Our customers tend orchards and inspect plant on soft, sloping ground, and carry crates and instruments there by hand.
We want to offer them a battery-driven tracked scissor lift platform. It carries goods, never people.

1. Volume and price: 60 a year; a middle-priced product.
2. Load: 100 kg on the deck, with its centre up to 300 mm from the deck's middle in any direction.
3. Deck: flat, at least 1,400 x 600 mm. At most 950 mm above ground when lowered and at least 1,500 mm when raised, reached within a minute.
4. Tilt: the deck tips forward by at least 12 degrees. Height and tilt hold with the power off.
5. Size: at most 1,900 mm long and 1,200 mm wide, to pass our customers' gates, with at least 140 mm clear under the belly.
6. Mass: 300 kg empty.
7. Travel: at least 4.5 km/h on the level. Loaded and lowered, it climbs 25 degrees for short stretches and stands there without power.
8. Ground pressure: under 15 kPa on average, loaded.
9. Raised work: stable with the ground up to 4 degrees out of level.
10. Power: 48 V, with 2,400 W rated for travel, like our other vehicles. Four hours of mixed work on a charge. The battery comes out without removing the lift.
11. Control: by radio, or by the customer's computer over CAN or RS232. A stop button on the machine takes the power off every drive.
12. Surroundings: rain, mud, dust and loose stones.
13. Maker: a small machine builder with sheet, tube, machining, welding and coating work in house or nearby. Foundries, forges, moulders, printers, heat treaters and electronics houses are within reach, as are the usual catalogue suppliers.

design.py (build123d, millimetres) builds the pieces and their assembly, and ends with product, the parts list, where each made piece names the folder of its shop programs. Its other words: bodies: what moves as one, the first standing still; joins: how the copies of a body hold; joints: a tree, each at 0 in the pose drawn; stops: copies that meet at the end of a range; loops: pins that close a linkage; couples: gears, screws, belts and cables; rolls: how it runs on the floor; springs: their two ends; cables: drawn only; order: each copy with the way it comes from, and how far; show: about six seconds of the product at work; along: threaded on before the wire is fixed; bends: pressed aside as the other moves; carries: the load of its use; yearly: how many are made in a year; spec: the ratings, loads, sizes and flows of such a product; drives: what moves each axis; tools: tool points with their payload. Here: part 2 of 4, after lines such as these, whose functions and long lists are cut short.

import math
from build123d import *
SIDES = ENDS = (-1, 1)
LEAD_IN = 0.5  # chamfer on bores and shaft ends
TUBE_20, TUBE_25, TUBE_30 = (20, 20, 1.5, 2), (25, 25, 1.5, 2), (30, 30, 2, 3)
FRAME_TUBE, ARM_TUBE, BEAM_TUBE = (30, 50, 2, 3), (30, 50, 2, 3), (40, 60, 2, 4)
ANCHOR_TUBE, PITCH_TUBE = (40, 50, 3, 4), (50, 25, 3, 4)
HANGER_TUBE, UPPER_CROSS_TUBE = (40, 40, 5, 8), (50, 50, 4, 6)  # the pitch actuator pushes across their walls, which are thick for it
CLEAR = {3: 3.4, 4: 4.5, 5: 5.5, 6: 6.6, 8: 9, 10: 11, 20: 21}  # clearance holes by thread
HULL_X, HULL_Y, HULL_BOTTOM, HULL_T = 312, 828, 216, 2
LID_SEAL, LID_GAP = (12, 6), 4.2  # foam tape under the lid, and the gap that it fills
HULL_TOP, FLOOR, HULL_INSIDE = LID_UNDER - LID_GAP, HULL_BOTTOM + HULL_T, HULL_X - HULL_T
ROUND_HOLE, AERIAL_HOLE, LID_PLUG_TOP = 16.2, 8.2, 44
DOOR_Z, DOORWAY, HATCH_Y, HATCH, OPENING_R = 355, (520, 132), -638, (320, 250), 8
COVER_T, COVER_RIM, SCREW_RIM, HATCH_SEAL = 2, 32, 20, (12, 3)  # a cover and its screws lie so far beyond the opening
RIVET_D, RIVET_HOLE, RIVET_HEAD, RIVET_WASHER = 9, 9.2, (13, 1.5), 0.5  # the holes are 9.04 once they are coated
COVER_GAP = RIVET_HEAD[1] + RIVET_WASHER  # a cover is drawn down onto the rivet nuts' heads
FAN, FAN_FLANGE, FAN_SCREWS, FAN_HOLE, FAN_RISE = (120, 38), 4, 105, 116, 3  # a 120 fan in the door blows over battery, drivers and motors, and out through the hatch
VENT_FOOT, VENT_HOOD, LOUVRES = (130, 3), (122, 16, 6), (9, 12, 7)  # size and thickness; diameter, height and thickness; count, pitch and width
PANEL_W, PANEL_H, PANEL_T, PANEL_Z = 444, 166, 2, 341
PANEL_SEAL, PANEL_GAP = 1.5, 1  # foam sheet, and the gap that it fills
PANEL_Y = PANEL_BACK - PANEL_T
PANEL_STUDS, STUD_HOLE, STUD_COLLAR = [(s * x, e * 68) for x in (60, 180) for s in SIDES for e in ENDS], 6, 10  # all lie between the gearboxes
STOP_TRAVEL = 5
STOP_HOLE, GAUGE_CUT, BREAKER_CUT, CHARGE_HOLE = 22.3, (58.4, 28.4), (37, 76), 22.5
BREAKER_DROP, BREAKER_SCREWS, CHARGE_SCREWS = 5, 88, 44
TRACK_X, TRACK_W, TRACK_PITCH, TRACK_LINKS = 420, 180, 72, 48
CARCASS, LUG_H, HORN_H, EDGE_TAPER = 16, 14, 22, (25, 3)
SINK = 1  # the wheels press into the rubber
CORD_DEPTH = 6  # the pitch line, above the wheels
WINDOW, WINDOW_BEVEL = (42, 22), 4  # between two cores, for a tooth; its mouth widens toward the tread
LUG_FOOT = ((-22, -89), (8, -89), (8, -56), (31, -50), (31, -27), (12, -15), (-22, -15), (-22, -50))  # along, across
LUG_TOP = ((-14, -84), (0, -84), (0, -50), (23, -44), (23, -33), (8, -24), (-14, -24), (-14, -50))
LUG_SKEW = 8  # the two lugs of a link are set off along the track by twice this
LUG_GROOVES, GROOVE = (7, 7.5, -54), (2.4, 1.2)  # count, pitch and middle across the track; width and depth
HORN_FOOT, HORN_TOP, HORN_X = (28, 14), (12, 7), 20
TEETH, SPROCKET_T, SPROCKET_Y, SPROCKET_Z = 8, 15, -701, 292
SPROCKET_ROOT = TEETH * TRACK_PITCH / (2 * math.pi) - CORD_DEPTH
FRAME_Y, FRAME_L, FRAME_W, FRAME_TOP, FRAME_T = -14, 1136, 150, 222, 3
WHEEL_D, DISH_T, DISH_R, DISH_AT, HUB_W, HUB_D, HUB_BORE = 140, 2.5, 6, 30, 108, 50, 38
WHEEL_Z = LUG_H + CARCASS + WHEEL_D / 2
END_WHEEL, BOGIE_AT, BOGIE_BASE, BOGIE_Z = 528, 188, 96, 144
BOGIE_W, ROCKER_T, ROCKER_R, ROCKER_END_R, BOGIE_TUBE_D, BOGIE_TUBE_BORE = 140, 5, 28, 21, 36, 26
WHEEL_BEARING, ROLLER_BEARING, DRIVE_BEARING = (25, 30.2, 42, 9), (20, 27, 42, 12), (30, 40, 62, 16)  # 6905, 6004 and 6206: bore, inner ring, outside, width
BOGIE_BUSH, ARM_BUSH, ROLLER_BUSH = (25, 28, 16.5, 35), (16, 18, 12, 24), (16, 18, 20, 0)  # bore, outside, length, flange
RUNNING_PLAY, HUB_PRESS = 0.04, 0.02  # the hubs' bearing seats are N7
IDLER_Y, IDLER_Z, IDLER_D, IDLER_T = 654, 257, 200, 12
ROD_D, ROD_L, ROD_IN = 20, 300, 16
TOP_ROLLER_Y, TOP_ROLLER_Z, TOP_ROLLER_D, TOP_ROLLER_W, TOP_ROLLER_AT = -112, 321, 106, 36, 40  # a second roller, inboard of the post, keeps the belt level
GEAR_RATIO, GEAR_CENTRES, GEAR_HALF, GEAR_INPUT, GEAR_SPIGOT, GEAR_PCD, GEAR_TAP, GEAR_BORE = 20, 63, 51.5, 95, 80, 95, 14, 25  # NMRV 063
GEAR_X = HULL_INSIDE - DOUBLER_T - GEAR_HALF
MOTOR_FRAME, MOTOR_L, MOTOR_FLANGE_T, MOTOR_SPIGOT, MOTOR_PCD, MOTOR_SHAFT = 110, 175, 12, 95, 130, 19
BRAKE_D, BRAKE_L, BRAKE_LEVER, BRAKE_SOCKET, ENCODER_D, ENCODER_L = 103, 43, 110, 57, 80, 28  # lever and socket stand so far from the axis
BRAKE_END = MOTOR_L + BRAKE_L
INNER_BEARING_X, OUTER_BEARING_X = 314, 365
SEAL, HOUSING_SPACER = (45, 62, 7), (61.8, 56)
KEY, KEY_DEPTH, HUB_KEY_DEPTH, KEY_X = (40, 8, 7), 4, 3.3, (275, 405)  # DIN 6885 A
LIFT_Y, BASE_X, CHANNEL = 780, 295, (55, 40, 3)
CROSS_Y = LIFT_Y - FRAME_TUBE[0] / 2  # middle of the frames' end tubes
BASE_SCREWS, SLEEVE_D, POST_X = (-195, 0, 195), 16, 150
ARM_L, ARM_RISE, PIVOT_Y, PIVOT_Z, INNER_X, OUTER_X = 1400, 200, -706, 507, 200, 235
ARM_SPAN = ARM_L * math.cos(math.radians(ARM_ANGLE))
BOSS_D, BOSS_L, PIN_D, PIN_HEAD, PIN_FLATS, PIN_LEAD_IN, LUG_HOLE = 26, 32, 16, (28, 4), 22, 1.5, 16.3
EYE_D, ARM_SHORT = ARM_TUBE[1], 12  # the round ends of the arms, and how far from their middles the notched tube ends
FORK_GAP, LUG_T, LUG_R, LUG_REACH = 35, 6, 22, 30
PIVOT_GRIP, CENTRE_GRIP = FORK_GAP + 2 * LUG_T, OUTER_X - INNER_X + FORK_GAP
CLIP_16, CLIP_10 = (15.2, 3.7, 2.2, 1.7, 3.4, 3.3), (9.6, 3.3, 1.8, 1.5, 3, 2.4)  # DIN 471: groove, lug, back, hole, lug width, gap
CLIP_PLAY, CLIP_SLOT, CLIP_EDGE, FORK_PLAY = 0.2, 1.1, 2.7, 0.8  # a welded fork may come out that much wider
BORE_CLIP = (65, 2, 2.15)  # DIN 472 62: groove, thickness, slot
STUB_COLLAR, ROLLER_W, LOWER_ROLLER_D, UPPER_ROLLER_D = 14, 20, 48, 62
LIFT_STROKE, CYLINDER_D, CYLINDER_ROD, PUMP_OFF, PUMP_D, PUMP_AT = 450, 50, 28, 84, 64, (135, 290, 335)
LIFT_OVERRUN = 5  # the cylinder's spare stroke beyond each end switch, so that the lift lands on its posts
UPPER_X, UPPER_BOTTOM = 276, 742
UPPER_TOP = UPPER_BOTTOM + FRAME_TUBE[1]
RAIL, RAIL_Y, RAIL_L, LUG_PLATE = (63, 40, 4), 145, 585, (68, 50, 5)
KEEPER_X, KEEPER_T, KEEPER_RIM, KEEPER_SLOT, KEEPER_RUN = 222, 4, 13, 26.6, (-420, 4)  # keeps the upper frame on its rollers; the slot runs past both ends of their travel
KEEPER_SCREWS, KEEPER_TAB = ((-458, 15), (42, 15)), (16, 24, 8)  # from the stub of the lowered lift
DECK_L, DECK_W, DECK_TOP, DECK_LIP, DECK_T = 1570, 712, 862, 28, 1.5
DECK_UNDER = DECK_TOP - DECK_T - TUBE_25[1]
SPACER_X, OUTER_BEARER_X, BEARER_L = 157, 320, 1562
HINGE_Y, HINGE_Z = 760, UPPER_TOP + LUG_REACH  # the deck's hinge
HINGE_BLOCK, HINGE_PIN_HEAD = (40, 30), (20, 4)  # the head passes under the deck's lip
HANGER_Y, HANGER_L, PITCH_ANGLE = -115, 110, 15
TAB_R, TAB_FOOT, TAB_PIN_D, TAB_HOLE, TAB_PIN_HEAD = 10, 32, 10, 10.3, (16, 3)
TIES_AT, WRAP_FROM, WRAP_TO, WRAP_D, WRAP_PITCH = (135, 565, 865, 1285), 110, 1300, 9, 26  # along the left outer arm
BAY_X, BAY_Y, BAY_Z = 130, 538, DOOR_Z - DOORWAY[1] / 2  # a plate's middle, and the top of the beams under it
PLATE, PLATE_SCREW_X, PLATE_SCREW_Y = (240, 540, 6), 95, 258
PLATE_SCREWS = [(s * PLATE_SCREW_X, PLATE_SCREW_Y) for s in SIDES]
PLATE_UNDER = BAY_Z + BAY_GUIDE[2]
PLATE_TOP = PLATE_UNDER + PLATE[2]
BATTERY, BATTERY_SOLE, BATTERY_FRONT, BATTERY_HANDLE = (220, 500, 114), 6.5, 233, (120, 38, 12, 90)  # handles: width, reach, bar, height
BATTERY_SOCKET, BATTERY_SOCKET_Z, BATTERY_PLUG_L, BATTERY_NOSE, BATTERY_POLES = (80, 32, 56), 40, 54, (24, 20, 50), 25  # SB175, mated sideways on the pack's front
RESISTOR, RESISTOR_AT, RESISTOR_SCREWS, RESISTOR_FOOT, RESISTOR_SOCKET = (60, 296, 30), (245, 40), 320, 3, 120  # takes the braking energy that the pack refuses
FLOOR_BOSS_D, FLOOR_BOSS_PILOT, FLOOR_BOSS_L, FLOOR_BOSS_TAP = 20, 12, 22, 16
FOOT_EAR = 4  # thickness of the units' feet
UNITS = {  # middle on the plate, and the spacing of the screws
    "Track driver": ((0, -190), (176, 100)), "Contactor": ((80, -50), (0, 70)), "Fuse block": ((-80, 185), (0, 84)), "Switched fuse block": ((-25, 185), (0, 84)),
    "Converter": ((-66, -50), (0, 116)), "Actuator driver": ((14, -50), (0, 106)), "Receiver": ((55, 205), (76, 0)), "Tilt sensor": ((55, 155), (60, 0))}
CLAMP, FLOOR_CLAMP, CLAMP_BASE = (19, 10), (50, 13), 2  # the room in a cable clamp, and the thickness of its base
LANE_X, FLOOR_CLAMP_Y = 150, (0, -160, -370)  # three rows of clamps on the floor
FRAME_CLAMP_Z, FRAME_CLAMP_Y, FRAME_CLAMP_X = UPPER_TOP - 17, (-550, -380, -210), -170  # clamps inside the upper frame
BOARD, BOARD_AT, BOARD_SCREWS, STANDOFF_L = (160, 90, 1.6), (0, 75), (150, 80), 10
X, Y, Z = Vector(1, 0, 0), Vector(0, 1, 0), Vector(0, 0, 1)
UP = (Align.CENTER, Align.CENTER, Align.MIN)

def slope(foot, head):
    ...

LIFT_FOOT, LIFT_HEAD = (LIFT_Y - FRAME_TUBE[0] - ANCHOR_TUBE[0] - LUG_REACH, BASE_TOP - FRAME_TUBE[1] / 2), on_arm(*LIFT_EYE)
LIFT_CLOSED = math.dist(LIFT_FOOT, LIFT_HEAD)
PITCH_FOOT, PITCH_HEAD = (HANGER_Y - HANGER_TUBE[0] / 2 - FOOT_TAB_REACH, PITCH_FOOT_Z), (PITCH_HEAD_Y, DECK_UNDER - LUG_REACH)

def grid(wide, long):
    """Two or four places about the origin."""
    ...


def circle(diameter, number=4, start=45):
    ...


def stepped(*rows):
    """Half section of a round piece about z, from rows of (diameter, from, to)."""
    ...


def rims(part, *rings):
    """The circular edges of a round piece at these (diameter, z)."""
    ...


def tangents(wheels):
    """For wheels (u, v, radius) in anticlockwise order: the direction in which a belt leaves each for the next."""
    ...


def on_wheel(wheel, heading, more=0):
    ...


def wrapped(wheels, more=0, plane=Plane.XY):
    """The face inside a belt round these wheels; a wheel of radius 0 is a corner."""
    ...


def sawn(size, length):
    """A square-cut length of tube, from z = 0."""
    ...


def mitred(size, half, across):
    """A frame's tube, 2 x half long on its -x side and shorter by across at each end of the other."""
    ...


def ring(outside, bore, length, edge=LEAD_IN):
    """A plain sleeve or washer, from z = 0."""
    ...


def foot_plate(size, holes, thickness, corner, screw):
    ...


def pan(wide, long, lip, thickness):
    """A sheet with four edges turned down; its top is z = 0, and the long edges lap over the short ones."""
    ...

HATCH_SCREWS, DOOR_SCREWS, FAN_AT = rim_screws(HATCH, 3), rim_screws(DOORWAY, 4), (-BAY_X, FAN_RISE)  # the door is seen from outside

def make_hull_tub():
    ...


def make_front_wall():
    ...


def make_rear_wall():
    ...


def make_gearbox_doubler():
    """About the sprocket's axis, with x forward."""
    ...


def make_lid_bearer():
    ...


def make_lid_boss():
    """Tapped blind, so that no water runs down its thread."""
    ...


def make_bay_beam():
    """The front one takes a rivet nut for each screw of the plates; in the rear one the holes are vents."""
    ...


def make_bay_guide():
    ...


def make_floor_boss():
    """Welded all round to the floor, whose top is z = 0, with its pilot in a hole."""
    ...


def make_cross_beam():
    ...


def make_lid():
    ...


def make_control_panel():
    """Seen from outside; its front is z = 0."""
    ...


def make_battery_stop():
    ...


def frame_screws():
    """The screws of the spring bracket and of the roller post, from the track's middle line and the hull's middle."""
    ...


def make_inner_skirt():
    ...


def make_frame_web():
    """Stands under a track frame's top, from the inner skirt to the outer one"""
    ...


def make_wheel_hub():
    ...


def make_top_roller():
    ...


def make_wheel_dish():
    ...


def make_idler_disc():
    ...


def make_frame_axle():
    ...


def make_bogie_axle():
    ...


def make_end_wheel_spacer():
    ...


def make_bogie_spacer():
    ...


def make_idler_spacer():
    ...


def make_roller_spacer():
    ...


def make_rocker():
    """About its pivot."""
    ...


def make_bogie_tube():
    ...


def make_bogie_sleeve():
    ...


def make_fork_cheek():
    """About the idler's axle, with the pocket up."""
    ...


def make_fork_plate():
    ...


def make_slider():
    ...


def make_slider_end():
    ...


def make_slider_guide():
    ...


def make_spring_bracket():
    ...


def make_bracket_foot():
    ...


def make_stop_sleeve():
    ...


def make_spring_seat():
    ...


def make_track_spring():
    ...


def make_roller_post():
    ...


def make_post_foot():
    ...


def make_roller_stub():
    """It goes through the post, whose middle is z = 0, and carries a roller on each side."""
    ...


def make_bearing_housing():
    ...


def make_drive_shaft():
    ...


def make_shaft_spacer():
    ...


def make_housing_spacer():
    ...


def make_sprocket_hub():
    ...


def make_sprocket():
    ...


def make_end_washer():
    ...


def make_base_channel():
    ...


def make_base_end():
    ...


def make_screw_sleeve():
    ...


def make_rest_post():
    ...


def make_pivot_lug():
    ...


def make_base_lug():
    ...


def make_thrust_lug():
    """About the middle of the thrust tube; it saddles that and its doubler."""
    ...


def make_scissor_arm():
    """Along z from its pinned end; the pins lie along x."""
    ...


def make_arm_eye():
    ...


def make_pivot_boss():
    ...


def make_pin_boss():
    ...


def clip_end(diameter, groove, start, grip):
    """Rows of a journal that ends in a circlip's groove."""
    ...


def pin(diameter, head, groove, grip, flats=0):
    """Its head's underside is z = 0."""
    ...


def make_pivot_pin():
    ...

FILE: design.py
def make_centre_pin():
    return pin(PIN_D, PIN_HEAD, CLIP_16[0], CENTRE_GRIP - 0.5, PIN_FLATS)


def make_hinge_pin():
    return pin(PIN_D, HINGE_PIN_HEAD, CLIP_16[0], PIVOT_GRIP + FORK_PLAY)


def make_foot_pin():
    return pin(TAB_PIN_D, TAB_PIN_HEAD, CLIP_10[0], ACTUATOR_LUG)


def make_head_pin():
    return pin(TAB_PIN_D, TAB_PIN_HEAD, CLIP_10[0], ACTUATOR_ROD)


def make_scissor_stub():
    """The round end of an arm, whose outer face is z = 0, with a journal for the roller."""
    rows, start = clip_end(PIN_D, CLIP_16[0], STUB_COLLAR, ROLLER_W + CLIP_PLAY), -ARM_TUBE[0] - 1
    with BuildPart() as stub:
        revolve(stepped((EYE_D, start, 1), (BOSS_D, 0, STUB_COLLAR), *rows), Axis.Z)
        chamfer(rims(stub, (EYE_D, start), (EYE_D, 1), rows[-1][::2]), 0.8)
    return stub.part


def make_lower_roller():
    return ring(LOWER_ROLLER_D, ROLLER_BUSH[1], ROLLER_W)


def make_upper_roller():
    return ring(UPPER_ROLLER_D, ROLLER_BUSH[1], ROLLER_W)


def make_upper_side():
    return mitred(FRAME_TUBE, LIFT_Y, FRAME_TUBE[0])


def make_upper_end():
    return mitred(FRAME_TUBE, UPPER_X, FRAME_TUBE[0])


def make_upper_cross():
    return sawn(UPPER_CROSS_TUBE, 2 * (UPPER_X - FRAME_TUBE[0]))


def make_hanger():
    return sawn(HANGER_TUBE, HANGER_L)


def make_upper_rail():
    wide, high, wall = RAIL
    with BuildPart() as angle:
        with BuildSketch():
            Polygon((0, 0), (wide, 0), (wide, wall), (wall, wall), (wall, high), (0, high), align=None)
        extrude(amount=RAIL_L / 2, both=True)
    return angle.part


def make_keeper():
    """About the stub of the lowered lift, which runs along the slot toward -x."""
    edge, top, (rear, _), (front, _) = KEEPER_SLOT / 2 + KEEPER_RIM, UPPER_ROLLER_D / 2, *KEEPER_SCREWS
    with BuildPart() as plate:
        with BuildSketch() as outline:
            with Locations(((rear + front) / 2, (top - edge) / 2)):
                Rectangle(front - rear + KEEPER_TAB[0], top + edge)
            fillet(outline.vertices().group_by(Axis.Y)[0], edge + KEEPER_RIM)
            with Locations(*KEEPER_SCREWS):
                Circle(CLEAR[6] / 2, mode=Mode.SUBTRACT)
            with Locations((sum(KEEPER_RUN) / 2, 0)):
                SlotCenterToCenter(KEEPER_RUN[1] - KEEPER_RUN[0], KEEPER_SLOT, mode=Mode.SUBTRACT)
        extrude(amount=KEEPER_T / 2, both=True)
    return plate.part


def make_keeper_tab():
    """About its tapped hole; its top is welded under a rail."""
    with BuildPart() as tab:
        with Locations((0, UPPER_ROLLER_D / 2 - KEEPER_SCREWS[0][1])):
            Box(*KEEPER_TAB, align=(Align.CENTER, Align.MAX, Align.MIN))
        Hole(6 / 2)  # tapped M6
    return tab.part


def make_lug_plate():
    with BuildPart() as plate:
        with BuildSketch():
            RectangleRounded(*LUG_PLATE[:2], 2)
        extrude(amount=LUG_PLATE[2])
    return plate.part


def make_deck_spacer():
    return sawn(TUBE_30, DECK_UNDER - UPPER_TOP)


def make_middle_spacer():
    return sawn(TUBE_20, DECK_UNDER - UPPER_TOP)


def make_deck():
    return pan(DECK_W, DECK_L, DECK_LIP, DECK_T)


def make_deck_bearer():
    return sawn(TUBE_25, BEARER_L)


def make_deck_rib():
    return sawn(TUBE_25, 2 * SPACER_X - TUBE_25[0])


def make_pitch_rib():
    return sawn(PITCH_TUBE, 2 * SPACER_X - TUBE_25[0])  # carries the actuator's tab: 130 MPa at the full 6 kN


def make_deck_outrigger():
    return sawn(TUBE_25, OUTER_BEARER_X - SPACER_X - TUBE_25[0])  # carries an outer bearer


def make_hinge_block():
    """About the pin, which lies along z; its top, at +y, is welded under a bearer."""
    with BuildPart() as block:
        with Locations((0, DECK_UNDER - HINGE_Z)):
            Box(*HINGE_BLOCK, BOSS_L, align=(Align.CENTER, Align.MAX, Align.MIN))
        Hole(ARM_BUSH[1] / 2)
        chamfer(block.edges().filter_by(GeomType.CIRCLE), LEAD_IN)
    return block.part


# ---- Bought units ----

TRACK_WHEELS = [(SPROCKET_Y, SPROCKET_Z, SPROCKET_ROOT), *[(FRAME_Y + e * END_WHEEL, WHEEL_Z, WHEEL_D / 2) for e in ENDS],
                (IDLER_Y, IDLER_Z, IDLER_D / 2), (TOP_ROLLER_Y, TOP_ROLLER_Z, TOP_ROLLER_D / 2)]


def track_places(shift):
    """A place on the track's inner face for each link: x along the track, z outward. With shift 0 the first lies on top of the sprocket."""
    leaves, runs = tangents(TRACK_WHEELS), []
    for k, wheel in enumerate(TRACK_WHEELS):
        runs.append((wheel, leaves[k - 1], (leaves[k] - leaves[k - 1]) % math.tau * (wheel[2] + CORD_DEPTH), True))
        runs.append((wheel, leaves[k], math.dist(on_wheel(wheel, leaves[k]), on_wheel(TRACK_WHEELS[(k + 1) % len(leaves)], leaves[k])), False))
    loop, places = sum(run[2] for run in runs), []
    for link in range(TRACK_LINKS):
        left = (link + shift) * loop / TRACK_LINKS
        for wheel, heading, length, curved in runs:
            if left <= length:
                break
            left -= length
        heading += left / (wheel[2] + CORD_DEPTH) * curved
        along = Vector(0, math.cos(heading), math.sin(heading))
        places.append(Location(Plane(Vector(0, *on_wheel(wheel, heading)) + along * (0 if curved else left), x_dir=along, z_dir=along.cross(X))))
    return places


def track_link():
    """The two grooved tread lugs and the two guide horns of one core; their roots reach into the carcass."""
    sink = 5
    with BuildPart() as link:
        for outline, z in ((LUG_FOOT, CARCASS - sink), (LUG_TOP, CARCASS + LUG_H)):
            with BuildSketch(Plane.XY.offset(z)):
                Polygon(*[(along - LUG_SKEW, across) for along, across in outline], align=None)
        loft(ruled=True)
        with BuildSketch(Plane.YZ):
            with Locations((LUG_GROOVES[2], CARCASS + LUG_H)):
                with GridLocations(LUG_GROOVES[1], 0, LUG_GROOVES[0], 1):
                    Polygon((-GROOVE[0], GROOVE[1]), (0, -GROOVE[1]), (GROOVE[0], GROOVE[1]), align=None)
        extrude(amount=TRACK_PITCH / 2, both=True, mode=Mode.SUBTRACT)
        for size, z in ((HORN_FOOT, 2), (HORN_TOP, -HORN_H)):
            with BuildSketch(Plane.XY.offset(z)):
                with Locations((0, HORN_X)):
                    Rectangle(*size)
        loft(ruled=True)
        add(link.part, rotation=(0, 0, 180))
    return link.part


def track_window():
    with BuildPart() as window:
        for more, z in ((0, -CARCASS), (0, CARCASS - WINDOW_BEVEL), (WINDOW_BEVEL + 1, CARCASS + 1)):
            with BuildSketch(Plane.XY.offset(z)):
                Rectangle(WINDOW[0] + more, WINDOW[1] + more)
        loft(ruled=True)
    return window.part


def make_track():
    link, window = track_link(), track_window()
    with BuildPart() as track:
        extrude(wrapped(TRACK_WHEELS, CARCASS, Plane.YZ), TRACK_W / 2, both=True)
        for side in SIDES:  # the inner face falls away toward each edge
            loft([wrapped(TRACK_WHEELS, more, Plane.YZ.offset(side * x)) for more, x in ((-SINK, TRACK_W / 2 - EDGE_TAPER[0]), (EDGE_TAPER[1], TRACK_W / 2))], ruled=True, mode=Mode.SUBTRACT)
        extrude(wrapped(TRACK_WHEELS, -SINK, Plane.YZ), TRACK_W / 2 - EDGE_TAPER[0], both=True, mode=Mode.SUBTRACT)
        with Locations(*track_places(0.5)):
            add(window, mode=Mode.SUBTRACT)
        with Locations(*track_places(0)):
            add(link)
        split(bisect_by=Plane.XY)  # lugs that roll onto the ground are pressed flat
    return track.part


def make_gearbox_housing():
    """NMRV 063: the output's axis is z, the worm lies above it along x."""
    with BuildPart() as housing:
        with BuildSketch():
            with Locations((0, 15)):
                RectangleRounded(144, 174, 14)
        extrude(amount=46, both=True)
        Cylinder(55, 2 * GEAR_HALF)
        Cylinder((GEAR_SPIGOT - RUNNING_PLAY) / 2, 2 * GEAR_HALF + 5)
        with BuildSketch(Plane.YZ.offset(GEAR_INPUT)):
            with Locations((GEAR_CENTRES, 0)):
                RectangleRounded(MOTOR_FRAME, MOTOR_FRAME, 8)
        extrude(amount=-12)
        with Locations(Location((GEAR_INPUT, GEAR_CENTRES, 0), (0, -90, 0))):
            Cylinder(35, 30, align=UP)
            Cylinder(MOTOR_SPIGOT / 2 + 0.02, 4, align=UP, mode=Mode.SUBTRACT)
            Cylinder(15.05, 160, align=UP, mode=Mode.SUBTRACT)
            with Locations(*circle(MOTOR_PCD)):
                Cylinder(8 / 2, 12, align=UP, mode=Mode.SUBTRACT)
        Cylinder(54, 36, mode=Mode.SUBTRACT)
        Hole(20.05)
        with Locations(*[(x, y, s * (GEAR_HALF - GEAR_TAP / 2)) for x, y in circle(GEAR_PCD) for s in SIDES]):
            Cylinder(8 / 2, GEAR_TAP, mode=Mode.SUBTRACT)
    return housing.part


def make_gearbox_wheel():
    with BuildPart() as wheel:
        revolve(stepped((40, -56, 56), (100, -17.9, 17.9)), Axis.Z)
        Hole(GEAR_BORE / 2)
        Box(GEAR_BORE / 2 + HUB_KEY_DEPTH, KEY[1], 112, align=(Align.MIN, Align.CENTER, Align.CENTER), mode=Mode.SUBTRACT)
    return wheel.part


def make_gearbox_worm():
    """The motor's flange lies at z = 0, and the worm runs to -z."""
    with BuildPart() as worm:
        revolve(stepped((30, -55, -5), (25, -140, -55), (30, -159.9, -140)), Axis.Z)
        revolve(stepped((MOTOR_SHAFT, -40, 0)), Axis.Z, mode=Mode.SUBTRACT)
        Box(MOTOR_SHAFT / 2 + 2.8, 6, 40, align=(Align.MIN, Align.CENTER, Align.MAX), mode=Mode.SUBTRACT)
    return worm.part


def make_motor_stator():
    """Flange on z = 0, the body toward +z, the socket at +y."""
    with BuildPart() as stator:
        with BuildSketch():
            RectangleRounded(MOTOR_FRAME, MOTOR_FRAME, 8)
            with Locations(*circle(MOTOR_PCD)):
                Circle(CLEAR[8] / 2, mode=Mode.SUBTRACT)
        extrude(amount=MOTOR_FLANGE_T)
        revolve(stepped((MOTOR_SPIGOT, -3.5, 0), (MOTOR_FRAME - 4, 0, MOTOR_L)), Axis.Z)
        with Locations((0, 58, MOTOR_L - 30)):
            Box(44, 24, 50)  # socket for the three phases
        revolve(stepped((MOTOR_SHAFT + 1.1, -4, MOTOR_L), (62, 25, MOTOR_L - 25)), Axis.Z, mode=Mode.SUBTRACT)
    return stator.part


def make_motor_rotor():
    with BuildPart() as rotor:
        revolve(stepped((MOTOR_SHAFT, -40, 0), (MOTOR_SHAFT + 1, -4, BRAKE_END), (60, 25.1, MOTOR_L - 25.1), (8, BRAKE_END, BRAKE_END + 15)), Axis.Z)
        with Locations((0, 0, -23)):
            Box(MOTOR_SHAFT / 2 + 2.5, 6, 28, align=(Align.MIN, Align.CENTER, Align.CENTER))  # key
    return rotor.part


def make_motor_brake():
    """On the motor's rear shield, with the release lever and the socket at +x."""
    with BuildPart() as brake:
        revolve(stepped((BRAKE_D, MOTOR_L, BRAKE_END)), Axis.Z)
        chamfer(rims(brake, (BRAKE_D, BRAKE_END)), 2)
        with Locations(Location((0, 0, MOTOR_L + 12), (0, 90, 0))):
            Cylinder(4, BRAKE_LEVER, align=UP)
        with Locations((BRAKE_SOCKET - 3, 0, BRAKE_END - 9)):
            Box(20, 16, 12)
        revolve(stepped((MOTOR_SHAFT + 1.1, MOTOR_L, BRAKE_END)), Axis.Z, mode=Mode.SUBTRACT)
    return brake.part


def make_motor_encoder():
    with BuildPart() as cap:
        revolve(stepped((ENCODER_D, BRAKE_END, BRAKE_END + ENCODER_L)), Axis.Z)
        fillet(rims(cap, (ENCODER_D, BRAKE_END + ENCODER_L)), 4)
        revolve(stepped((8.2, BRAKE_END, BRAKE_END + 16)), Axis.Z, mode=Mode.SUBTRACT)
    return cap.part


def make_cylinder_barrel():
    """Electro-hydraulic cylinder: the foot's pin is the origin and lies along x, the rod points to +z, the pump lies at -x."""
    end = LIFT_CLOSED - 30
    with BuildPart() as barrel:
        revolve(stepped((CYLINDER_D, 26, end), (CYLINDER_D + 4, end - 24, end)), Axis.Z)
        with BuildSketch(Plane.YZ):
            Circle(16)
            Rectangle(32, 26, align=(Align.CENTER, Align.MIN))
            Circle(PIN_D / 2 + 0.05, mode=Mode.SUBTRACT)
        extrude(amount=FORK_GAP / 2 - 0.5, both=True)
        with BuildSketch(Plane.XY.offset(PUMP_AT[1])):  # pump and valve block
            with Locations((-PUMP_OFF, 0)):
                RectangleRounded(PUMP_D + 2, PUMP_D + 2, 6)
                Rectangle(PUMP_OFF, CYLINDER_D - 14, align=(Align.MIN, Align.CENTER))
        extrude(amount=PUMP_AT[2] - PUMP_AT[1])
        revolve(stepped((CYLINDER_ROD + 0.2, 40, end)), Axis.Z, mode=Mode.SUBTRACT)
    return barrel.part


def make_cylinder_motor():
    with BuildPart() as motor:
        revolve(stepped((PUMP_D, *PUMP_AT[:2])), Axis.Z)
        fillet(rims(motor, (PUMP_D, PUMP_AT[0])), 14)
    return motor.part


def make_cylinder_band():
    return ring(PUMP_D + 3, PUMP_D, 14, 0)


def make_cylinder_rod():
    """About the head's pin."""
    with BuildPart() as rod:
        revolve(stepped((CYLINDER_ROD, 40 + LIFT_OVERRUN - LIFT_CLOSED, -12)), Axis.Z)
        with BuildSketch(Plane.YZ):
            Circle(19)
            Circle(PIN_D / 2 + 0.05, mode=Mode.SUBTRACT)
        extrude(amount=FORK_GAP / 2 - 0.5, both=True)
    return rod.part


ACTUATOR_RET, ACTUATOR_PIN, ACTUATOR_LUG, ACTUATOR_SLOT, ACTUATOR_ROD = 370, 10.2, 28, 8.2, 25  # the wider of the stock slots takes a painted tab of hot-rolled plate
ACTUATOR_TUBE, ACTUATOR_MOTOR, ACTUATOR_CAN, ACTUATOR_GEAR = 38, 46, 92, 45
ACTUATOR_LOW = ACTUATOR_LUG / 2 + 4
ACTUATOR_GLAND = (-ACTUATOR_MOTOR / 2, -37, ACTUATOR_LOW + ACTUATOR_GEAR / 2)  # its mouth: the cable leaves parallel to the foot's pin, clear of tab and hanger

def make_actuator_housing():
    """Screw actuator: the foot's pin is the origin and lies along y, the rod points to +z, the motor lies at -x."""
    top, lid = ACTUATOR_RET - ACTUATOR_ROD / 2 - ACTUATOR_PIN / 2 - 4, ACTUATOR_LOW + ACTUATOR_GEAR
    with BuildPart() as housing:
        with BuildSketch(Plane.XY.offset(ACTUATOR_LOW)):
            with Locations((-ACTUATOR_MOTOR / 2, 0)):
                SlotCenterToCenter(ACTUATOR_MOTOR, ACTUATOR_MOTOR + 6)
        extrude(amount=ACTUATOR_GEAR)
        fillet(housing.edges().group_by(Axis.Z)[0] + housing.edges().group_by(Axis.Z)[-1], 2.5)
        Box(ACTUATOR_LUG, ACTUATOR_LUG, ACTUATOR_LOW + 2, align=UP)
        with Locations(Location((0, 0, 0), (90, 0, 0))):
            Cylinder(ACTUATOR_LUG / 2, ACTUATOR_LUG)
            Hole(ACTUATOR_PIN / 2, ACTUATOR_LUG)
        with Locations((0, 0, -2)):
            Box(2 * ACTUATOR_LUG, ACTUATOR_SLOT, ACTUATOR_LUG, mode=Mode.SUBTRACT)
        with Locations(Location(ACTUATOR_GLAND, (-90, 0, 0))):
            Cylinder(5, 12, align=UP)  # cable gland
        revolve(stepped((ACTUATOR_TUBE, lid, top), (ACTUATOR_TUBE + 3, top - 14, top)), Axis.Z)
        revolve(stepped((ACTUATOR_ROD + 0.3, lid - 2, top)), Axis.Z, mode=Mode.SUBTRACT)
    return housing.part


def make_actuator_motor():
    with BuildPart() as motor:
        with Locations((-ACTUATOR_MOTOR, 0, ACTUATOR_LOW + ACTUATOR_GEAR)):
            Cylinder(ACTUATOR_MOTOR / 2 - 2, ACTUATOR_CAN, align=UP)
        fillet(motor.edges().group_by(Axis.Z)[-1], 3)
    return motor.part


def make_actuator_rod():
    """About the head's pin."""
    with BuildPart() as rod:
        revolve(stepped((ACTUATOR_ROD, ACTUATOR_LOW + ACTUATOR_GEAR - ACTUATOR_RET, ACTUATOR_ROD / 2)), Axis.Z)
        chamfer(rod.edges().group_by(Axis.Z)[-1], 2)
        with Locations(Location((0, 0, 0), (90, 0, 0))):
            Hole(ACTUATOR_PIN / 2, ACTUATOR_ROD)
        with Locations((0, 0, 2)):
            Box(2 * ACTUATOR_ROD, ACTUATOR_SLOT, ACTUATOR_ROD, mode=Mode.SUBTRACT)
    return rod.part


def make_battery():
    """About the middle of its sole, whose edges run in the guides; a handle at each end, the socket on the front."""
    wide, reach, bar, high = BATTERY_HANDLE
    with BuildPart() as case:
        with Locations((0, BATTERY_FRONT - BATTERY[1] / 2, BATTERY_SOLE)):
            Box(*BATTERY, align=UP)
        fillet(case.edges().filter_by_position(Axis.Z, BATTERY_SOLE + 1, 2 * BATTERY[2]), 3)
        add(foot_plate(PLATE[:2], PLATE_SCREWS, BATTERY_SOLE, 8, 6))
        chamfer(case.faces().sort_by(Axis.Z)[0].outer_wire().edges(), 1)
        with BuildSketch(Plane.XY.offset(high)):
            with Locations((0, BATTERY_FRONT - BATTERY[1] / 2)):
                RectangleRounded(wide, BATTERY[1] + 2 * reach, bar + 4)
                RectangleRounded(wide - 2 * bar, BATTERY[1] + 2 * (reach - bar), 4, mode=Mode.SUBTRACT)
        extrude(amount=bar)
        with Locations((0, BATTERY_FRONT, BATTERY_SOCKET_Z)):
            Box(*BATTERY_SOCKET, align=(Align.MAX, Align.MIN, Align.CENTER))
        with Locations(BATTERY_MOUTH):
            add(plug_nose(), mode=Mode.SUBTRACT)
    return case.part


BATTERY_MOUTH = (0, BATTERY_FRONT + BATTERY_SOCKET[1] / 2 + 2, BATTERY_SOCKET_Z)


def plug_nose():
    """The part of the plug that enters the socket: two chamfers key it, and a detent on each edge keeps it in."""
    long, thick, wide = BATTERY_NOSE
    with BuildPart() as nose:
        Box(*BATTERY_NOSE, align=(Align.MAX, Align.CENTER, Align.CENTER))
        chamfer(nose.edges().filter_by(Axis.X).group_by(Axis.Y)[-1], 4)
        with BuildSketch(Plane.XZ):
            Polygon((2 - long, wide / 2), (8 - long, wide / 2), (7.5 - long, wide / 2 + 0.6), align=None)
            mirror(about=Plane.XZ)
        extrude(amount=thick / 4, both=True)
    return nose.part


def make_battery_plug():
    """The socket's mouth is x = 0."""
    with BuildPart() as plug:
        Box(BATTERY_PLUG_L, 25, BATTERY_SOCKET[2], align=(Align.MIN, Align.CENTER, Align.CENTER))
        fillet(plug.edges().filter_by(Axis.X), 3)
        add(plug_nose())
        with Locations(*[(0, 0, e * (BATTERY_NOSE[2] / 2 - 2.5)) for e in ENDS]):  # frees the detents' arms
            Box(*BATTERY_NOSE[:2], 2, align=(Align.MAX, Align.CENTER, Align.CENTER), mode=Mode.SUBTRACT)
    return plug.part


def make_brake_resistor():
    with BuildPart() as resistor:
        add(foot_plate((RESISTOR[0], RESISTOR_SCREWS + FLOOR_BOSS_D), grid(0, RESISTOR_SCREWS), RESISTOR_FOOT, 4, 6))
        Box(*RESISTOR, align=UP)
        with Locations((0, RESISTOR_SOCKET, RESISTOR[2])):
            Box(24, 16, SOCKET_H, align=UP)
    return resistor.part


def make_fan():
    """Its inlet is z = 0. The blades are left out"""
    size, deep = FAN
    with BuildPart() as fan:
        with Locations((0, 0, 0), (0, 0, deep - FAN_FLANGE)):
            add(foot_plate((size, size), grid(FAN_SCREWS, FAN_SCREWS), FAN_FLANGE, 6, 4))
        Cylinder(size / 2 - 0.5, deep, align=UP)
        Hole(FAN_HOLE / 2)
        revolve(stepped((50, 3, deep)), Axis.Z)  # the motor, on four struts
        with Locations((0, 0, deep - FAN_FLANGE)):
            with PolarLocations(0, 2, angular_range=180):
                Box(FAN_HOLE + 1, 6, FAN_FLANGE, align=UP)
    return fan.part


def make_vent():
    """Its louvres shed water toward -y. The filter mat behind them is left out"""
    (size, foot), (diameter, high, face), (number, pitch, wide) = VENT_FOOT, VENT_HOOD, LOUVRES
    with BuildPart() as vent:
        add(foot_plate((size, size), grid(FAN_SCREWS, FAN_SCREWS), foot, 8, 4))
        Cylinder(diameter / 2, high, align=UP)
        fillet(rims(vent, (diameter, high)), 2)
        Cylinder(FAN_HOLE / 2, high - face, align=UP, mode=Mode.SUBTRACT)
        with BuildSketch(Plane.XY.offset(high - face)) as slots:
            with Locations((0, face / 2)):
                with GridLocations(0, pitch, 1, number):
                    Rectangle(diameter, wide)
                Circle(FAN_HOLE / 2 - face / 2 - 1, mode=Mode.INTERSECT)
        extrude(slots.sketch, face * math.sqrt(2), dir=(0, -1, 1), mode=Mode.SUBTRACT)
    return vent.part


def unit(name, foot):
    """An electric unit on a screwed foot, with keyed sockets on its top."""
    case = CASES[name]
    with BuildPart() as part:
        add(foot_plate(foot, grid(*UNITS[name][1]), FOOT_EAR, 4, 4))
        with BuildSketch():
            RectangleRounded(*case[:2], 5)
        extrude(amount=case[2])
        for x, y, wide, deep in SOCKETS[name]:
            with Locations((x, y, case[2])):
                Box(wide, deep, SOCKET_H, align=UP)
    return part.part


SOCKET_H, PLUG_H = 10, 1
SOCKETS = {  # x, y, width, depth
    "Track driver": [(-50, -50, 44, 16), (50, -50, 44, 16), (0, -50, 40, 16), (-50, 52, 24, 12), (50, 52, 24, 12), (0, 52, 24, 12), (-67, 0, 14, 30), (67, 0, 14, 30)],
    "Contactor": [(0, -17, 24, 14), (0, 17, 24, 14), (-19, 0, 8, 12)],
    **dict.fromkeys(("Fuse block", "Switched fuse block"), [(0, y, 34, 10) for y in (-24, 24, 8, -8)]),  # plus stud, the two fused ways, minus bar
    "Converter": [(0, 40, 30, 12), (0, -40, 30, 12)], "Actuator driver": [(-18, 35, 22, 12), (18, 35, 22, 12), (0, -35, 22, 12), (-26, 0, 10, 24)],
    "Receiver": [(-20, 0, 10, 12), (20, 0, 8, 8)], "Tilt sensor": [(0, 0, 12, 12)]}
CASES = {"Track driver": (156, 126, 50), "Contactor": (50, 54, 56), "Fuse block": (44, 68, 30), "Switched fuse block": (44, 68, 30), "Converter": (80, 100, 40),
         "Actuator driver": (70, 90, 30), "Receiver": (60, 36, 18), "Tilt sensor": (46, 40, 22)}


def make_track_driver():
    with BuildPart() as driver:
        add(unit("Track driver", (190, 126)))
        with Locations((0, 0, CASES["Track driver"][2])):
            with GridLocations(12, 0, 10, 1):
                Box(2, 70, SOCKET_H, align=UP)  # fins
    return driver.part


def make_contactor():
    return unit("Contactor", (30, 84))


def make_fuse_block():
    return unit("Fuse block", (44, 98))


def make_converter():
    return unit("Converter", (60, 130))


def make_actuator_driver():
    return unit("Actuator driver", (50, 120))


def make_receiver():
    return unit("Receiver", (88, 24))


def make_tilt_sensor():
    return unit("Tilt sensor", (72, 28))


# Panel devices: the panel's front is z = 0

def make_stop_body():
    with BuildPart() as body:
        revolve(stepped((29.5, 0, 11), (22, -13, 0)), Axis.Z)
        fillet(rims(body, (29.5, 11)), 1.2)
        revolve(stepped((18.3, 5, 11)), Axis.Z, mode=Mode.SUBTRACT)
    return body.part


def make_stop_head():
    with BuildPart() as head:
        revolve(stepped((18, 5 + STOP_TRAVEL, 20), (30, 20, 39)), Axis.Z)
        fillet(rims(head, (30, 39)), 5)
        with BuildSketch(Plane.XY.offset(39)):  # arrows that show the way to turn
            for start in (0, 120, 240):
                SlotArc(CenterArc((0, 0), 7.5, start, 70), 1.5)
        extrude(amount=-0.7, mode=Mode.SUBTRACT)
    return head.part


def make_stop_nut():
    return ring(29, 22, 6, 0)


def make_stop_contacts():
    with BuildPart() as contacts:
        with Locations((0, 0, -16)):
            Box(29.5, 29.5, 6)
        with Locations((0, 0, -33)):
            with GridLocations(10, 0, 2, 1):
                Box(9.7, 38, 28)
    return contacts.part


def make_gauge_case():
    wide, high = GAUGE_CUT[0] - 0.4, GAUGE_CUT[1] - 0.4
    with BuildPart() as case:
        with BuildSketch():
            RectangleRounded(62, 34, 1.5)
        extrude(amount=2.5)
        Box(wide, high, 16, align=(Align.CENTER, Align.CENTER, Align.MAX))
        with BuildSketch(Plane.XZ):  # spring barbs
            Polygon((wide / 2, -PANEL_T), (wide / 2, -PANEL_T - 6), (wide / 2 + 0.7, -PANEL_T), align=None)
            mirror(about=Plane.YZ)
        extrude(amount=5, both=True)
        with Locations(*[(s * (wide / 2 - 2), 0, -9) for s in SIDES]):
            Box(1.6, 14, 14, mode=Mode.SUBTRACT)
        with Locations((-5, 0, 2)):
            Box(36, 16, 1, mode=Mode.SUBTRACT)
    return case.part


def make_gauge_display():
    with BuildPart() as glass:
        with Locations((-5, 0, 1.5)):
            Box(36, 16, 0.8, align=UP)
    return glass.part


def make_gauge_key():
    with BuildPart() as key:
        Cylinder(4, 0.8, align=UP)
    return key.part


def make_breaker_frame():
    with BuildPart() as frame:
        with BuildSketch():
            RectangleRounded(54, 100, 10)
        extrude(amount=12)
        fillet(frame.edges().group_by(Axis.Z)[-1], 3)
        with Locations(*[Location((s * 12, 44.5, 15), (0, 90, 0)) for s in SIDES]):
            Cylinder(4.5, 8)  # hinge knuckles
            Hole(1.5)
        Box(36, 75, 24, mode=Mode.SUBTRACT)
        with GridLocations(0, BREAKER_SCREWS, 1, 2):
            Cylinder(4 / 2, 10, align=UP, mode=Mode.SUBTRACT)
    return frame.part


def make_breaker():
    with BuildPart() as breaker:
        with Locations((0, 0, -50)):
            Box(36, 75, 60, align=UP)
            Box(36, 45, 68, align=UP)
    return breaker.part


def make_breaker_handle():
    with BuildPart() as handle:
        with Locations((0, 6, 18)):
            Box(32, 8, 10, align=UP)
        fillet(handle.edges().group_by(Axis.Z)[-1], 2)
    return handle.part


def make_breaker_flap():
    with BuildPart() as flap:
        with BuildSketch(Plane.YZ):
            Polygon((-39.5, 12), (39.5, 12), (38, 22), (28, 34), (-26, 34), (-38, 24), align=None)
        extrude(amount=22, both=True)
        offset(amount=-1.8, openings=flap.faces().sort_by(Axis.Z)[0])
        with Locations((0, 43, 12)):
            Box(15.6, 12, 7, align=UP)  # hinge leaf
        with BuildSketch(Plane.XY.offset(12)) as catch:
            Polygon((-19, -38), (-13, -52), (13, -52), (19, -38), align=None)
            fillet(catch.vertices().group_by(Axis.Y)[0], 5)
        extrude(amount=7)
    return flap.part


def make_breaker_knob():
    with BuildPart() as knob:
        with Locations((0, -44, 19)):
            Cylinder(5, 12, align=UP)
        fillet(knob.edges().group_by(Axis.Z)[-1], 1.5)
    return knob.part


def make_power_button():
    with BuildPart() as body:
        revolve(stepped((18, 0, 2), (12, 2, 2.3), (16, -15, 0), (14, -26, 0)), Axis.Z)
        chamfer(rims(body, (18, 2)), 0.8)
        with Locations((0, 0, -29.5)):
            with GridLocations(4, 0, 3, 1):
                Box(0.5, 2.8, 7)
    return body.part


def make_charge_socket():
    with BuildPart() as socket:
        extrude(wrapped([(CHARGE_SCREWS / 2, 0, 7), (0, 0, 15), (-CHARGE_SCREWS / 2, 0, 7), (0, -0.1, 15)]), 3, dir=Z)
        with GridLocations(CHARGE_SCREWS, 0, 2, 1):
            Hole(CLEAR[3] / 2)
        revolve(stepped((22, -22, 0), (27, 3, 10)), Axis.Z)  # body and rubber cap
        fillet(rims(socket, (27, 10)), 2)
        with Locations((0, 14, 3)):
            Box(12, 6, 6, align=UP)
    return socket.part


def make_lid_socket():
    with BuildPart() as socket:
        revolve(stepped((16, -12, 13), (19, 0, 2.5)), Axis.Z)
        chamfer(rims(socket, (16, 13)), LEAD_IN)
    return socket.part


def make_lid_plug():
    """On its socket, whose flange lies on z = 0."""
    with BuildPart() as plug:
        revolve(stepped((21, 4, 18), (17, 18, 36), (12, 36, LID_PLUG_TOP)), Axis.Z)  # coupling ring, body and gland
        chamfer(rims(plug, (21, 18), (17, 36), (12, LID_PLUG_TOP)), 1)
        revolve(stepped((16, 4, 13)), Axis.Z, mode=Mode.SUBTRACT)
    return plug.part


def tape(wide, long, section):
    """Foam tape laid as a frame of these outside sizes, at its free thickness."""
    with BuildPart() as seal:
        with BuildSketch():
            Rectangle(wide, long)
            Rectangle(wide - 2 * section[0], long - 2 * section[0], mode=Mode.SUBTRACT)
        extrude(amount=section[1])
    return seal.part


def make_lid_seal():
    return tape(2 * (HULL_X - 2 * HULL_T), 2 * (HULL_Y - 2 * HULL_T), LID_SEAL)


def make_hatch_seal():
    return tape(*[size + 2 * (HATCH_SEAL[0] + 1) for size in HATCH], HATCH_SEAL)


def make_door_seal():
    return tape(*[size + 2 * (HATCH_SEAL[0] + 1) for size in DOORWAY], HATCH_SEAL)


def cable_clamp(wide, high):
    """Stuck to z = 0; the cables run along y."""
    with BuildPart() as clamp:
        Box(wide + 6, 25, CLAMP_BASE, align=UP)
        with BuildSketch(Plane.XZ):
            with Locations((0, CLAMP_BASE + high / 2)):
                RectangleRounded(wide + 3, high + 3, 3)
                RectangleRounded(wide, high, 1.5, mode=Mode.SUBTRACT)
        extrude(amount=5, both=True)
    return clamp.part


def make_host_socket():
    with BuildPart() as socket:
        revolve(stepped((16, -12, 12), (19, 0, 2.5), (20, 5, 15)), Axis.Z)  # with its dust cap
        chamfer(rims(socket, (20, 15)), 1)
    return socket.part


def make_aerial():
    with BuildPart() as aerial:
        revolve(stepped((8, -10, 0), (14, 0, 24), (9, 24, 55)), Axis.Z)
        chamfer(rims(aerial, (14, 24), (9, 55)), 2)
    return aerial.part


def make_spiral_wrap():
    with BuildPart() as wrap:
        Cylinder(WRAP_D / 2, WRAP_TO - WRAP_FROM, align=UP)
        Hole(WRAP_D / 2 - 1)
        with Locations(*[Location((0, 1, z), (0, 40, 0)) for z in range(WRAP_PITCH // 2, WRAP_TO - WRAP_FROM, WRAP_PITCH)]):  # the gaps between its turns
            Box(2 * WRAP_D, WRAP_D - 1, 2.5, mode=Mode.SUBTRACT)
    return wrap.part


def make_cable_tie():
    """Round the arm's section, with the wrapped cable on top."""
    wide, high, _, radius = ARM_TUBE
    x, y = wide / 2 - radius, high / 2 - radius
    bundle = [(-x, -y, radius), (x, -y, radius), (x, y, radius), (0, (high + WRAP_D) / 2, WRAP_D / 2), (-x, y, radius)]
    with BuildPart() as tie:
        extrude(wrapped(bundle, 1.3), 2.4, both=True)
        with Locations((0, high / 2 + WRAP_D + 3, 0)):
            Box(8, 6, 7.9)
        extrude(wrapped(bundle), 5, both=True, mode=Mode.SUBTRACT)
    return tie.part


# ---- Standard parts ----

CAP_HEADS = {3: (5.5, 2.5), 4: (7, 3), 6: (10, 5), 8: (13, 6), 10: (16, 8)}  # ISO 4762: head, key


def cap_screw(size, length):
    head, key = CAP_HEADS[size]
    with BuildPart() as screw:
        revolve(stepped((size, -length, 0), (head, 0, size)), Axis.Z)
        chamfer(rims(screw, (size, -length), (head, size)), min(0.1 * size, 0.6))
        with BuildSketch(Plane.XY.offset(size)):
            RegularPolygon(key / 2, 6, major_radius=False)
        extrude(amount=-0.55 * size, mode=Mode.SUBTRACT)
    return screw.part


def make_hatch_screw():
    with BuildPart() as screw:  # ISO 7380 M6 x 16
        revolve(stepped((6, -16, 0), (10.5, 0, 3.3)), Axis.Z)
        fillet(rims(screw, (10.5, 3.3)), 2.8)
        with BuildSketch(Plane.XY.offset(3.3)):
            RegularPolygon(4 / 2, 6, major_radius=False)
        extrude(amount=-2.1, mode=Mode.SUBTRACT)
    return screw.part


def rivet_nut(washer):
    """As set, with its neck swollen to fill the hole; the sheet's face is z = 0. Head and washer are one, and the collar behind the sheet is left out"""
    top = RIVET_HEAD[1] + washer
    with BuildPart() as part:
        revolve(stepped((RIVET_HEAD[0], 0, top), (RIVET_HOLE, -HULL_T, 0), (RIVET_D, -19, 0)), Axis.Z)
        revolve(stepped((7.2, -4.5, top), (6, -16, 0)), Axis.Z, mode=Mode.SUBTRACT)
        chamfer(rims(part, (RIVET_D, -19)), 1)
    return part.part


def hexagon(flats, height):
    with BuildPart() as blank:
        Cylinder(0.58 * flats, height, align=UP)
        chamfer(blank.edges().filter_by(GeomType.CIRCLE), min(0.062 * flats, 0.3 * height))
        with BuildSketch():
            RegularPolygon(flats / 2, 6, major_radius=False)
        extrude(amount=height, mode=Mode.INTERSECT)
    return blank.part


def nut(size, flats, height, collar=0):
    with BuildPart() as part:
        add(hexagon(flats, height))
        if collar:  # holds the nylon insert
            revolve(stepped((0.94 * flats, height, height + collar)), Axis.Z)
            chamfer(rims(part, (0.94 * flats, height + collar)), collar / 3)
        Hole(size / 2)
    return part.part


def make_end_bolt():
    with BuildPart() as bolt:
        add(hexagon(16, 6.4))
        revolve(stepped((10, -25, 0)), Axis.Z)
    return bolt.part


def make_tension_rod():
    with BuildPart() as rod:
        revolve(stepped((ROD_D, -ROD_L, 0)), Axis.Z)
        chamfer(rims(rod, (ROD_D, -ROD_L)), 0.6)
    return rod.part


def make_panel_stud():
    with BuildPart() as stud:
        revolve(stepped((STUD_COLLAR, 0, PANEL_GAP), (4.5, PANEL_GAP, 2), (5, 2, 12)), Axis.Z)
    return stud.part


def make_standoff():
    with BuildPart() as standoff:
        add(nut(3, 5.5, STANDOFF_L))
        revolve(stepped((3, -6, 0), (4, 0, 2)), Axis.Z)
    return standoff.part


def inner_ring(bearing):
    return ring(bearing[1], bearing[0], bearing[3], 0)


def outer_ring(bearing):
    with BuildPart() as part:
        add(ring(bearing[2], bearing[1] + 0.1, bearing[3], 0))
        for z in (0, bearing[3] - 0.3):  # the seals lie below the faces
            revolve(stepped((bearing[2] - 6, z, z + 0.3)), Axis.Z, mode=Mode.SUBTRACT)
    return part.part


def bush(size):
    """A composite bush; a flange lies on z = 0 with the body below it."""
    bore, outside, length, flange = size
    wall = (outside - bore) / 2
    with BuildPart() as part:
        revolve(stepped((outside, wall - length, wall), (flange, 0, wall)) if flange else stepped((outside, 0, length)), Axis.Z)
        Hole(bore / 2)
    return part.part


def circlip(size):
    groove, lug_high, back, hole, lug_wide, gap = size
    inner, across = groove / 2, (gap + lug_wide) / 2
    with BuildPart() as clip:
        with BuildSketch():
            with Locations((0, 0.2 * back)):
                Circle(inner + 0.8 * back)
            with Locations((-across, -0.6 * inner), (across, -0.6 * inner)):
                Rectangle(lug_wide, inner + lug_high, align=(Align.CENTER, Align.MAX))
            Circle(inner + lug_high, mode=Mode.INTERSECT)
            Circle(inner, mode=Mode.SUBTRACT)
            Rectangle(gap, inner + 2 * lug_high, align=(Align.CENTER, Align.MAX), mode=Mode.SUBTRACT)
            with Locations(*[(s * across, -math.sqrt((inner + lug_high - hole) ** 2 - across**2)) for s in SIDES]):
                Circle(hole / 2, mode=Mode.SUBTRACT)
        extrude(amount=1)
    return clip.part


def make_bore_circlip():
    outer = BORE_CLIP[0] / 2
    with BuildPart() as clip:
        with BuildSketch():
            Circle(outer)
            with Locations((0, -1.1)):
                Circle(outer - 4.4, mode=Mode.SUBTRACT)
            with Locations((0, 4 - outer)):
                Rectangle(18, 6.6)
            Circle(outer, mode=Mode.INTERSECT)
            Rectangle(8.1, 2 * outer, align=(Align.CENTER, Align.MAX), mode=Mode.SUBTRACT)
            with Locations(*[(s * 6.5, 5.3 - outer) for s in SIDES]):
                Circle(1.25, mode=Mode.SUBTRACT)
        extrude(amount=BORE_CLIP[1])
    return clip.part


def make_shaft_seal():
    """Its air side is z = 0."""
    shaft, bore, wide = SEAL[0] / 2, SEAL[1] / 2, SEAL[2]
    with BuildPart() as seal:
        with BuildSketch(Plane.XZ):
            Polygon((shaft, 0.3), (shaft + 1.5, 0), (bore, 0), (bore, wide), (bore - 3, wide), (bore - 3, 2), (shaft + 2.5, 2), (shaft + 2.5, 6.5), (shaft + 1.5, 6.5), (shaft, 5), (shaft + 1.4, 2), (shaft, 0.8), align=None)
        revolve(axis=Axis.Z)
    return seal.part


def make_key():
    with BuildPart() as key:
        with BuildSketch():
            SlotOverall(*KEY[:2])
        extrude(amount=KEY[2])
        chamfer(key.edges().group_by(Axis.Z)[0] + key.edges().group_by(Axis.Z)[-1], 0.3)
    return key.part


# ---- Places ----

def at(x, y, z, up=Z, right=None):
    """A place with the piece's z along up and its x along right."""
    return Location(Plane((x, y, z), x_dir=right or (Y if abs(up.X) > 0.5 else X), z_dir=up))


def outward(side, far, y, z, way=1):
    """A place at this distance from the middle, with the piece's z pointing outward (or inward)."""
    return at(side * far, y, z, X * side * way)


def both_ends(x, y, z, far, way=1):
    """Two places on a cross axis, this far to each side of x."""
    return [at(x + e * far, y, z, X * e * way) for e in SIDES]


def tilted(x, point, angle):
    """z points to the rear and up by the angle, x to the right."""
    return at(x, *point, Vector(0, -math.cos(math.radians(angle)), math.sin(math.radians(angle))), X)


def arm_at(x, inner):
    rise = Vector(0, ARM_SPAN, ARM_RISE if inner else -ARM_RISE).normalized()
    return at(x, PIVOT_Y, PIVOT_Z + ARM_RISE * (not inner), rise, X)


def across_arms(along, x):
    """A place on the inner arms with z to the right and x along the arms."""
    arm = Plane(arm_at(0, True))
    return at(*(arm.origin + arm.z_dir * along + X * x), X, arm.z_dir)


def on_panel(x, z=0, behind=0):
    return at(x, PANEL_Y + behind, PANEL_Z + z, -Y, X)


def on_plate(x, y, above=0):
    return Location((BAY_X + x, BAY_Y + y, PLATE_TOP + above))


ROAD_Y = [FRAME_Y + y for y in (-END_WHEEL, -BOGIE_AT - BOGIE_BASE, BOGIE_BASE - BOGIE_AT, BOGIE_AT - BOGIE_BASE, BOGIE_AT + BOGIE_BASE, END_WHEEL)]
END_WHEELS = [(s * TRACK_X, y, WHEEL_Z) for s in SIDES for y in ROAD_Y[::5]]
BOGIE_WHEELS = [(s * TRACK_X, y, WHEEL_Z) for s in SIDES for y in ROAD_Y[1:5]]
IDLERS = [(s * TRACK_X, IDLER_Y, IDLER_Z) for s in SIDES]
BOGIES = [(s * TRACK_X, FRAME_Y + e * BOGIE_AT, BOGIE_Z) for s in SIDES for e in ENDS]
POSTS = [(s * TRACK_X, TOP_ROLLER_Y, TOP_ROLLER_Z) for s in SIDES]
TOP_ROLLERS = [(x + e * (TOP_ROLLER_AT + TOP_ROLLER_W / 2), y, z) for x, y, z in POSTS for e in SIDES]
HUBS = END_WHEELS + BOGIE_WHEELS + IDLERS
BEARINGS = [p for w in HUBS for p in both_ends(*w, HUB_W / 2, -1)]
ROLLER_BEARINGS = [p for w in TOP_ROLLERS for p in both_ends(*w, TOP_ROLLER_W / 2, -1)]
DRIVE_BEARINGS = [outward(s, x, SPROCKET_Y, SPROCKET_Z) for s in SIDES for x in (INNER_BEARING_X, OUTER_BEARING_X)]
AXLE_ENDS = [p for w in END_WHEELS + BOGIES for p in both_ends(*w, FRAME_W / 2)], [p for w in BOGIE_WHEELS + IDLERS for p in both_ends(*w, BOGIE_W / 2)]
DRIVES = [outward(s, 0, SPROCKET_Y, SPROCKET_Z) for s in SIDES]
MOTORS = [at(s * GEAR_X, SPROCKET_Y + GEAR_INPUT, SPROCKET_Z + GEAR_CENTRES, Y, -X) for s in SIDES]
BRAKES = [p * Rot(0, 0, 180 * (s < 0)) for s, p in zip(SIDES, MOTORS)]  # the levers point inward
FOOT_SCREWS = [(s * TRACK_X + x, y) for s in SIDES for x, y in frame_screws()]
LIFT_SCREWS = [(x, e * CROSS_Y) for e in ENDS for x in BASE_SCREWS]
ON_HATCH, ON_DOOR = at(0, HATCH_Y, HULL_BOTTOM, -Z), at(0, HULL_Y, DOOR_Z, Y, -X)  # on the hull's outside, with z outward
COVER_SCREWS = [ON_HATCH * Pos(p) for p in HATCH_SCREWS] + [ON_DOOR * Pos(p) for p in DOOR_SCREWS]
VENTS = [p * Pos(0, 0, COVER_GAP + COVER_T) for p in (ON_HATCH, ON_DOOR * Pos(FAN_AT))]
VENT_SCREWS = [[p * Pos(x, y, VENT_FOOT[1]) for x, y in grid(FAN_SCREWS, FAN_SCREWS)] for p in VENTS]
BAY_SCREWS = [(s * BAY_X + x, BAY_Y + y) for s in SIDES for x, y in PLATE_SCREWS]
BATTERY_AT = at(-BAY_X, BAY_Y, PLATE_UNDER)
KEEPER_TABS = [at(s * (KEEPER_X + KEEPER_T / 2), PIVOT_Y + ARM_SPAN + y, PIVOT_Z + ARM_RISE + z, X * s, Y * s) for s in SIDES for y, z in KEEPER_SCREWS]
FLOOR_CLAMPS = [at(lane * LANE_X, y, FLOOR) for lane in (-1, 0, 1) for y in FLOOR_CLAMP_Y]
FRAME_CLAMPS = [at(FRAME_TUBE[0] - UPPER_X, y, FRAME_CLAMP_Z, X, Z) for y in FRAME_CLAMP_Y] + [at(FRAME_CLAMP_X, HANGER_Y - UPPER_CROSS_TUBE[0] / 2, FRAME_CLAMP_Z, -Y, Z)]
LOWER_PIVOTS = [(s * INNER_X, PIVOT_Y, PIVOT_Z) for s in SIDES]
UPPER_PIVOTS = [(s * OUTER_X, PIVOT_Y, PIVOT_Z + ARM_RISE) for s in SIDES]
CENTRES = [(s * INNER_X, PIVOT_Y + ARM_SPAN / 2, PIVOT_Z + ARM_RISE / 2) for s in SIDES]
HINGES = [(s * SPACER_X, HINGE_Y, HINGE_Z) for s in SIDES]
STUBS = [outward(s, x + ARM_TUBE[0] / 2, PIVOT_Y + ARM_SPAN, z) for x, z in ((OUTER_X, PIVOT_Z), (INNER_X, PIVOT_Z + ARM_RISE)) for s in SIDES]
ROLLERS = [p * Pos(0, 0, STUB_COLLAR + CLIP_PLAY) for p in STUBS]
PINS = [at(x - way * PIVOT_GRIP / 2, y, z, X * way) for (x, y, z), way in zip(LOWER_PIVOTS + UPPER_PIVOTS + [(0, *LIFT_FOOT), (0, *LIFT_HEAD)], (-1, 1, 1, -1, -1, -1))]
HINGE_PINS = [outward(s, SPACER_X + PIVOT_GRIP / 2, HINGE_Y, HINGE_Z, -1) for s in SIDES]
CENTRE_PINS = [outward(s, OUTER_X + FORK_GAP / 2, *CENTRES[0][1:], -1) for s in SIDES]
TAB_PINS = [at(-wide / 2, *point, X) for wide, point in ((ACTUATOR_LUG, PITCH_FOOT), (ACTUATOR_ROD, PITCH_HEAD))]
LIFT_SLOPE, PITCH_SLOPE = slope(LIFT_FOOT, LIFT_HEAD), slope(PITCH_FOOT, PITCH_HEAD)
CYLINDER, ACTUATOR = tilted(0, LIFT_FOOT, LIFT_SLOPE), tilted(0, PITCH_FOOT, PITCH_SLOPE) * Rot(0, 0, -90)
CABLE_ARM = arm_at(-OUTER_X, False) * Rot(0, 0, 180)  # y is up
LUG_X = (FORK_GAP + LUG_T) / 2
RIB_Y = (-CROSS_Y, 130, HINGE_Y - 50)

if __name__ == "__main__":
    tub, front_wall, rear_wall, doubler, lid_bearer = make_hull_tub(), make_front_wall(), make_rear_wall(), make_gearbox_doubler(), make_lid_bearer()
    lid_boss, floor_boss, beam, lid, panel, battery_stop = make_lid_boss(), make_floor_boss(), make_cross_beam(), make_lid(), make_control_panel(), make_battery_stop()
    skirt, hub, dish, disc, rocker, bogie_tube, bogie_sleeve = make_inner_skirt(), make_wheel_hub(), make_wheel_dish(), make_idler_disc(), make_rocker(), make_bogie_tube(), make_bogie_sleeve()
    frame_axle, bogie_axle, end_spacer = make_frame_axle(), make_bogie_axle(), make_end_wheel_spacer()
    bogie_spacer, idler_spacer, roller_spacer = make_bogie_spacer(), make_idler_spacer(), make_roller_spacer()
    cheek, fork_plate, slider, slider_end, guide = make_fork_cheek(), make_fork_plate(), make_slider(), make_slider_end(), make_slider_guide()
    bracket, bracket_foot, stop_sleeve, seat, spring, rod = make_spring_bracket(), make_bracket_foot(), make_stop_sleeve(), make_spring_seat(), make_track_spring(), make_tension_rod()

    post, post_foot, roller_stub, top_roller, track, web = make_roller_post(), make_post_foot(), make_roller_stub(), make_top_roller(), make_track(), make_frame_web()
    housing, shaft, shaft_spacer, sprocket_hub, sprocket, end_washer = make_bearing_housing(), make_drive_shaft(), make_shaft_spacer(), make_sprocket_hub(), make_sprocket(), make_end_washer()
    housing_spacer, eye, keeper_tab, outrigger, clamp, floor_clamp = make_housing_spacer(), make_arm_eye(), make_keeper_tab(), make_deck_outrigger(), cable_clamp(*CLAMP), cable_clamp(*FLOOR_CLAMP)
    sealed_nut, beam_nut, hatch_screw, bay_beam, bay_guide, vent, brake = rivet_nut(RIVET_WASHER), rivet_nut(0), make_hatch_screw(), make_bay_beam(), make_bay_guide(), make_vent(), make_motor_brake()
    gearbox, worm_wheel, worm, stator, rotor, encoder = make_gearbox_housing(), make_gearbox_wheel(), make_gearbox_worm(), make_motor_stator(), make_motor_rotor(), make_motor_encoder()
    base_channel, base_end, screw_sleeve, rest_post, pivot_lug, base_lug, keeper = make_base_channel(), make_base_end(), make_screw_sleeve(), make_rest_post(), make_pivot_lug(), make_base_lug(), make_keeper()
    arm, pivot_boss, pin_boss, thrust_lug, scissor_stub = make_scissor_arm(), make_pivot_boss(), make_pin_boss(), make_thrust_lug(), make_scissor_stub()
    lower_roller, upper_roller, pivot_pin, centre_pin = make_lower_roller(), make_upper_roller(), make_pivot_pin(), make_centre_pin()
    upper_side, upper_end, rail, lug_plate, deck_spacer = make_upper_side(), make_upper_end(), make_upper_rail(), make_lug_plate(), make_deck_spacer()
    bearer, rib, hinge_block, hinge_pin = make_deck_bearer(), make_deck_rib(), make_hinge_block(), make_hinge_pin()
    inner_6905, inner_6004, inner_6206 = inner_ring(WHEEL_BEARING), inner_ring(ROLLER_BEARING), inner_ring(DRIVE_BEARING)
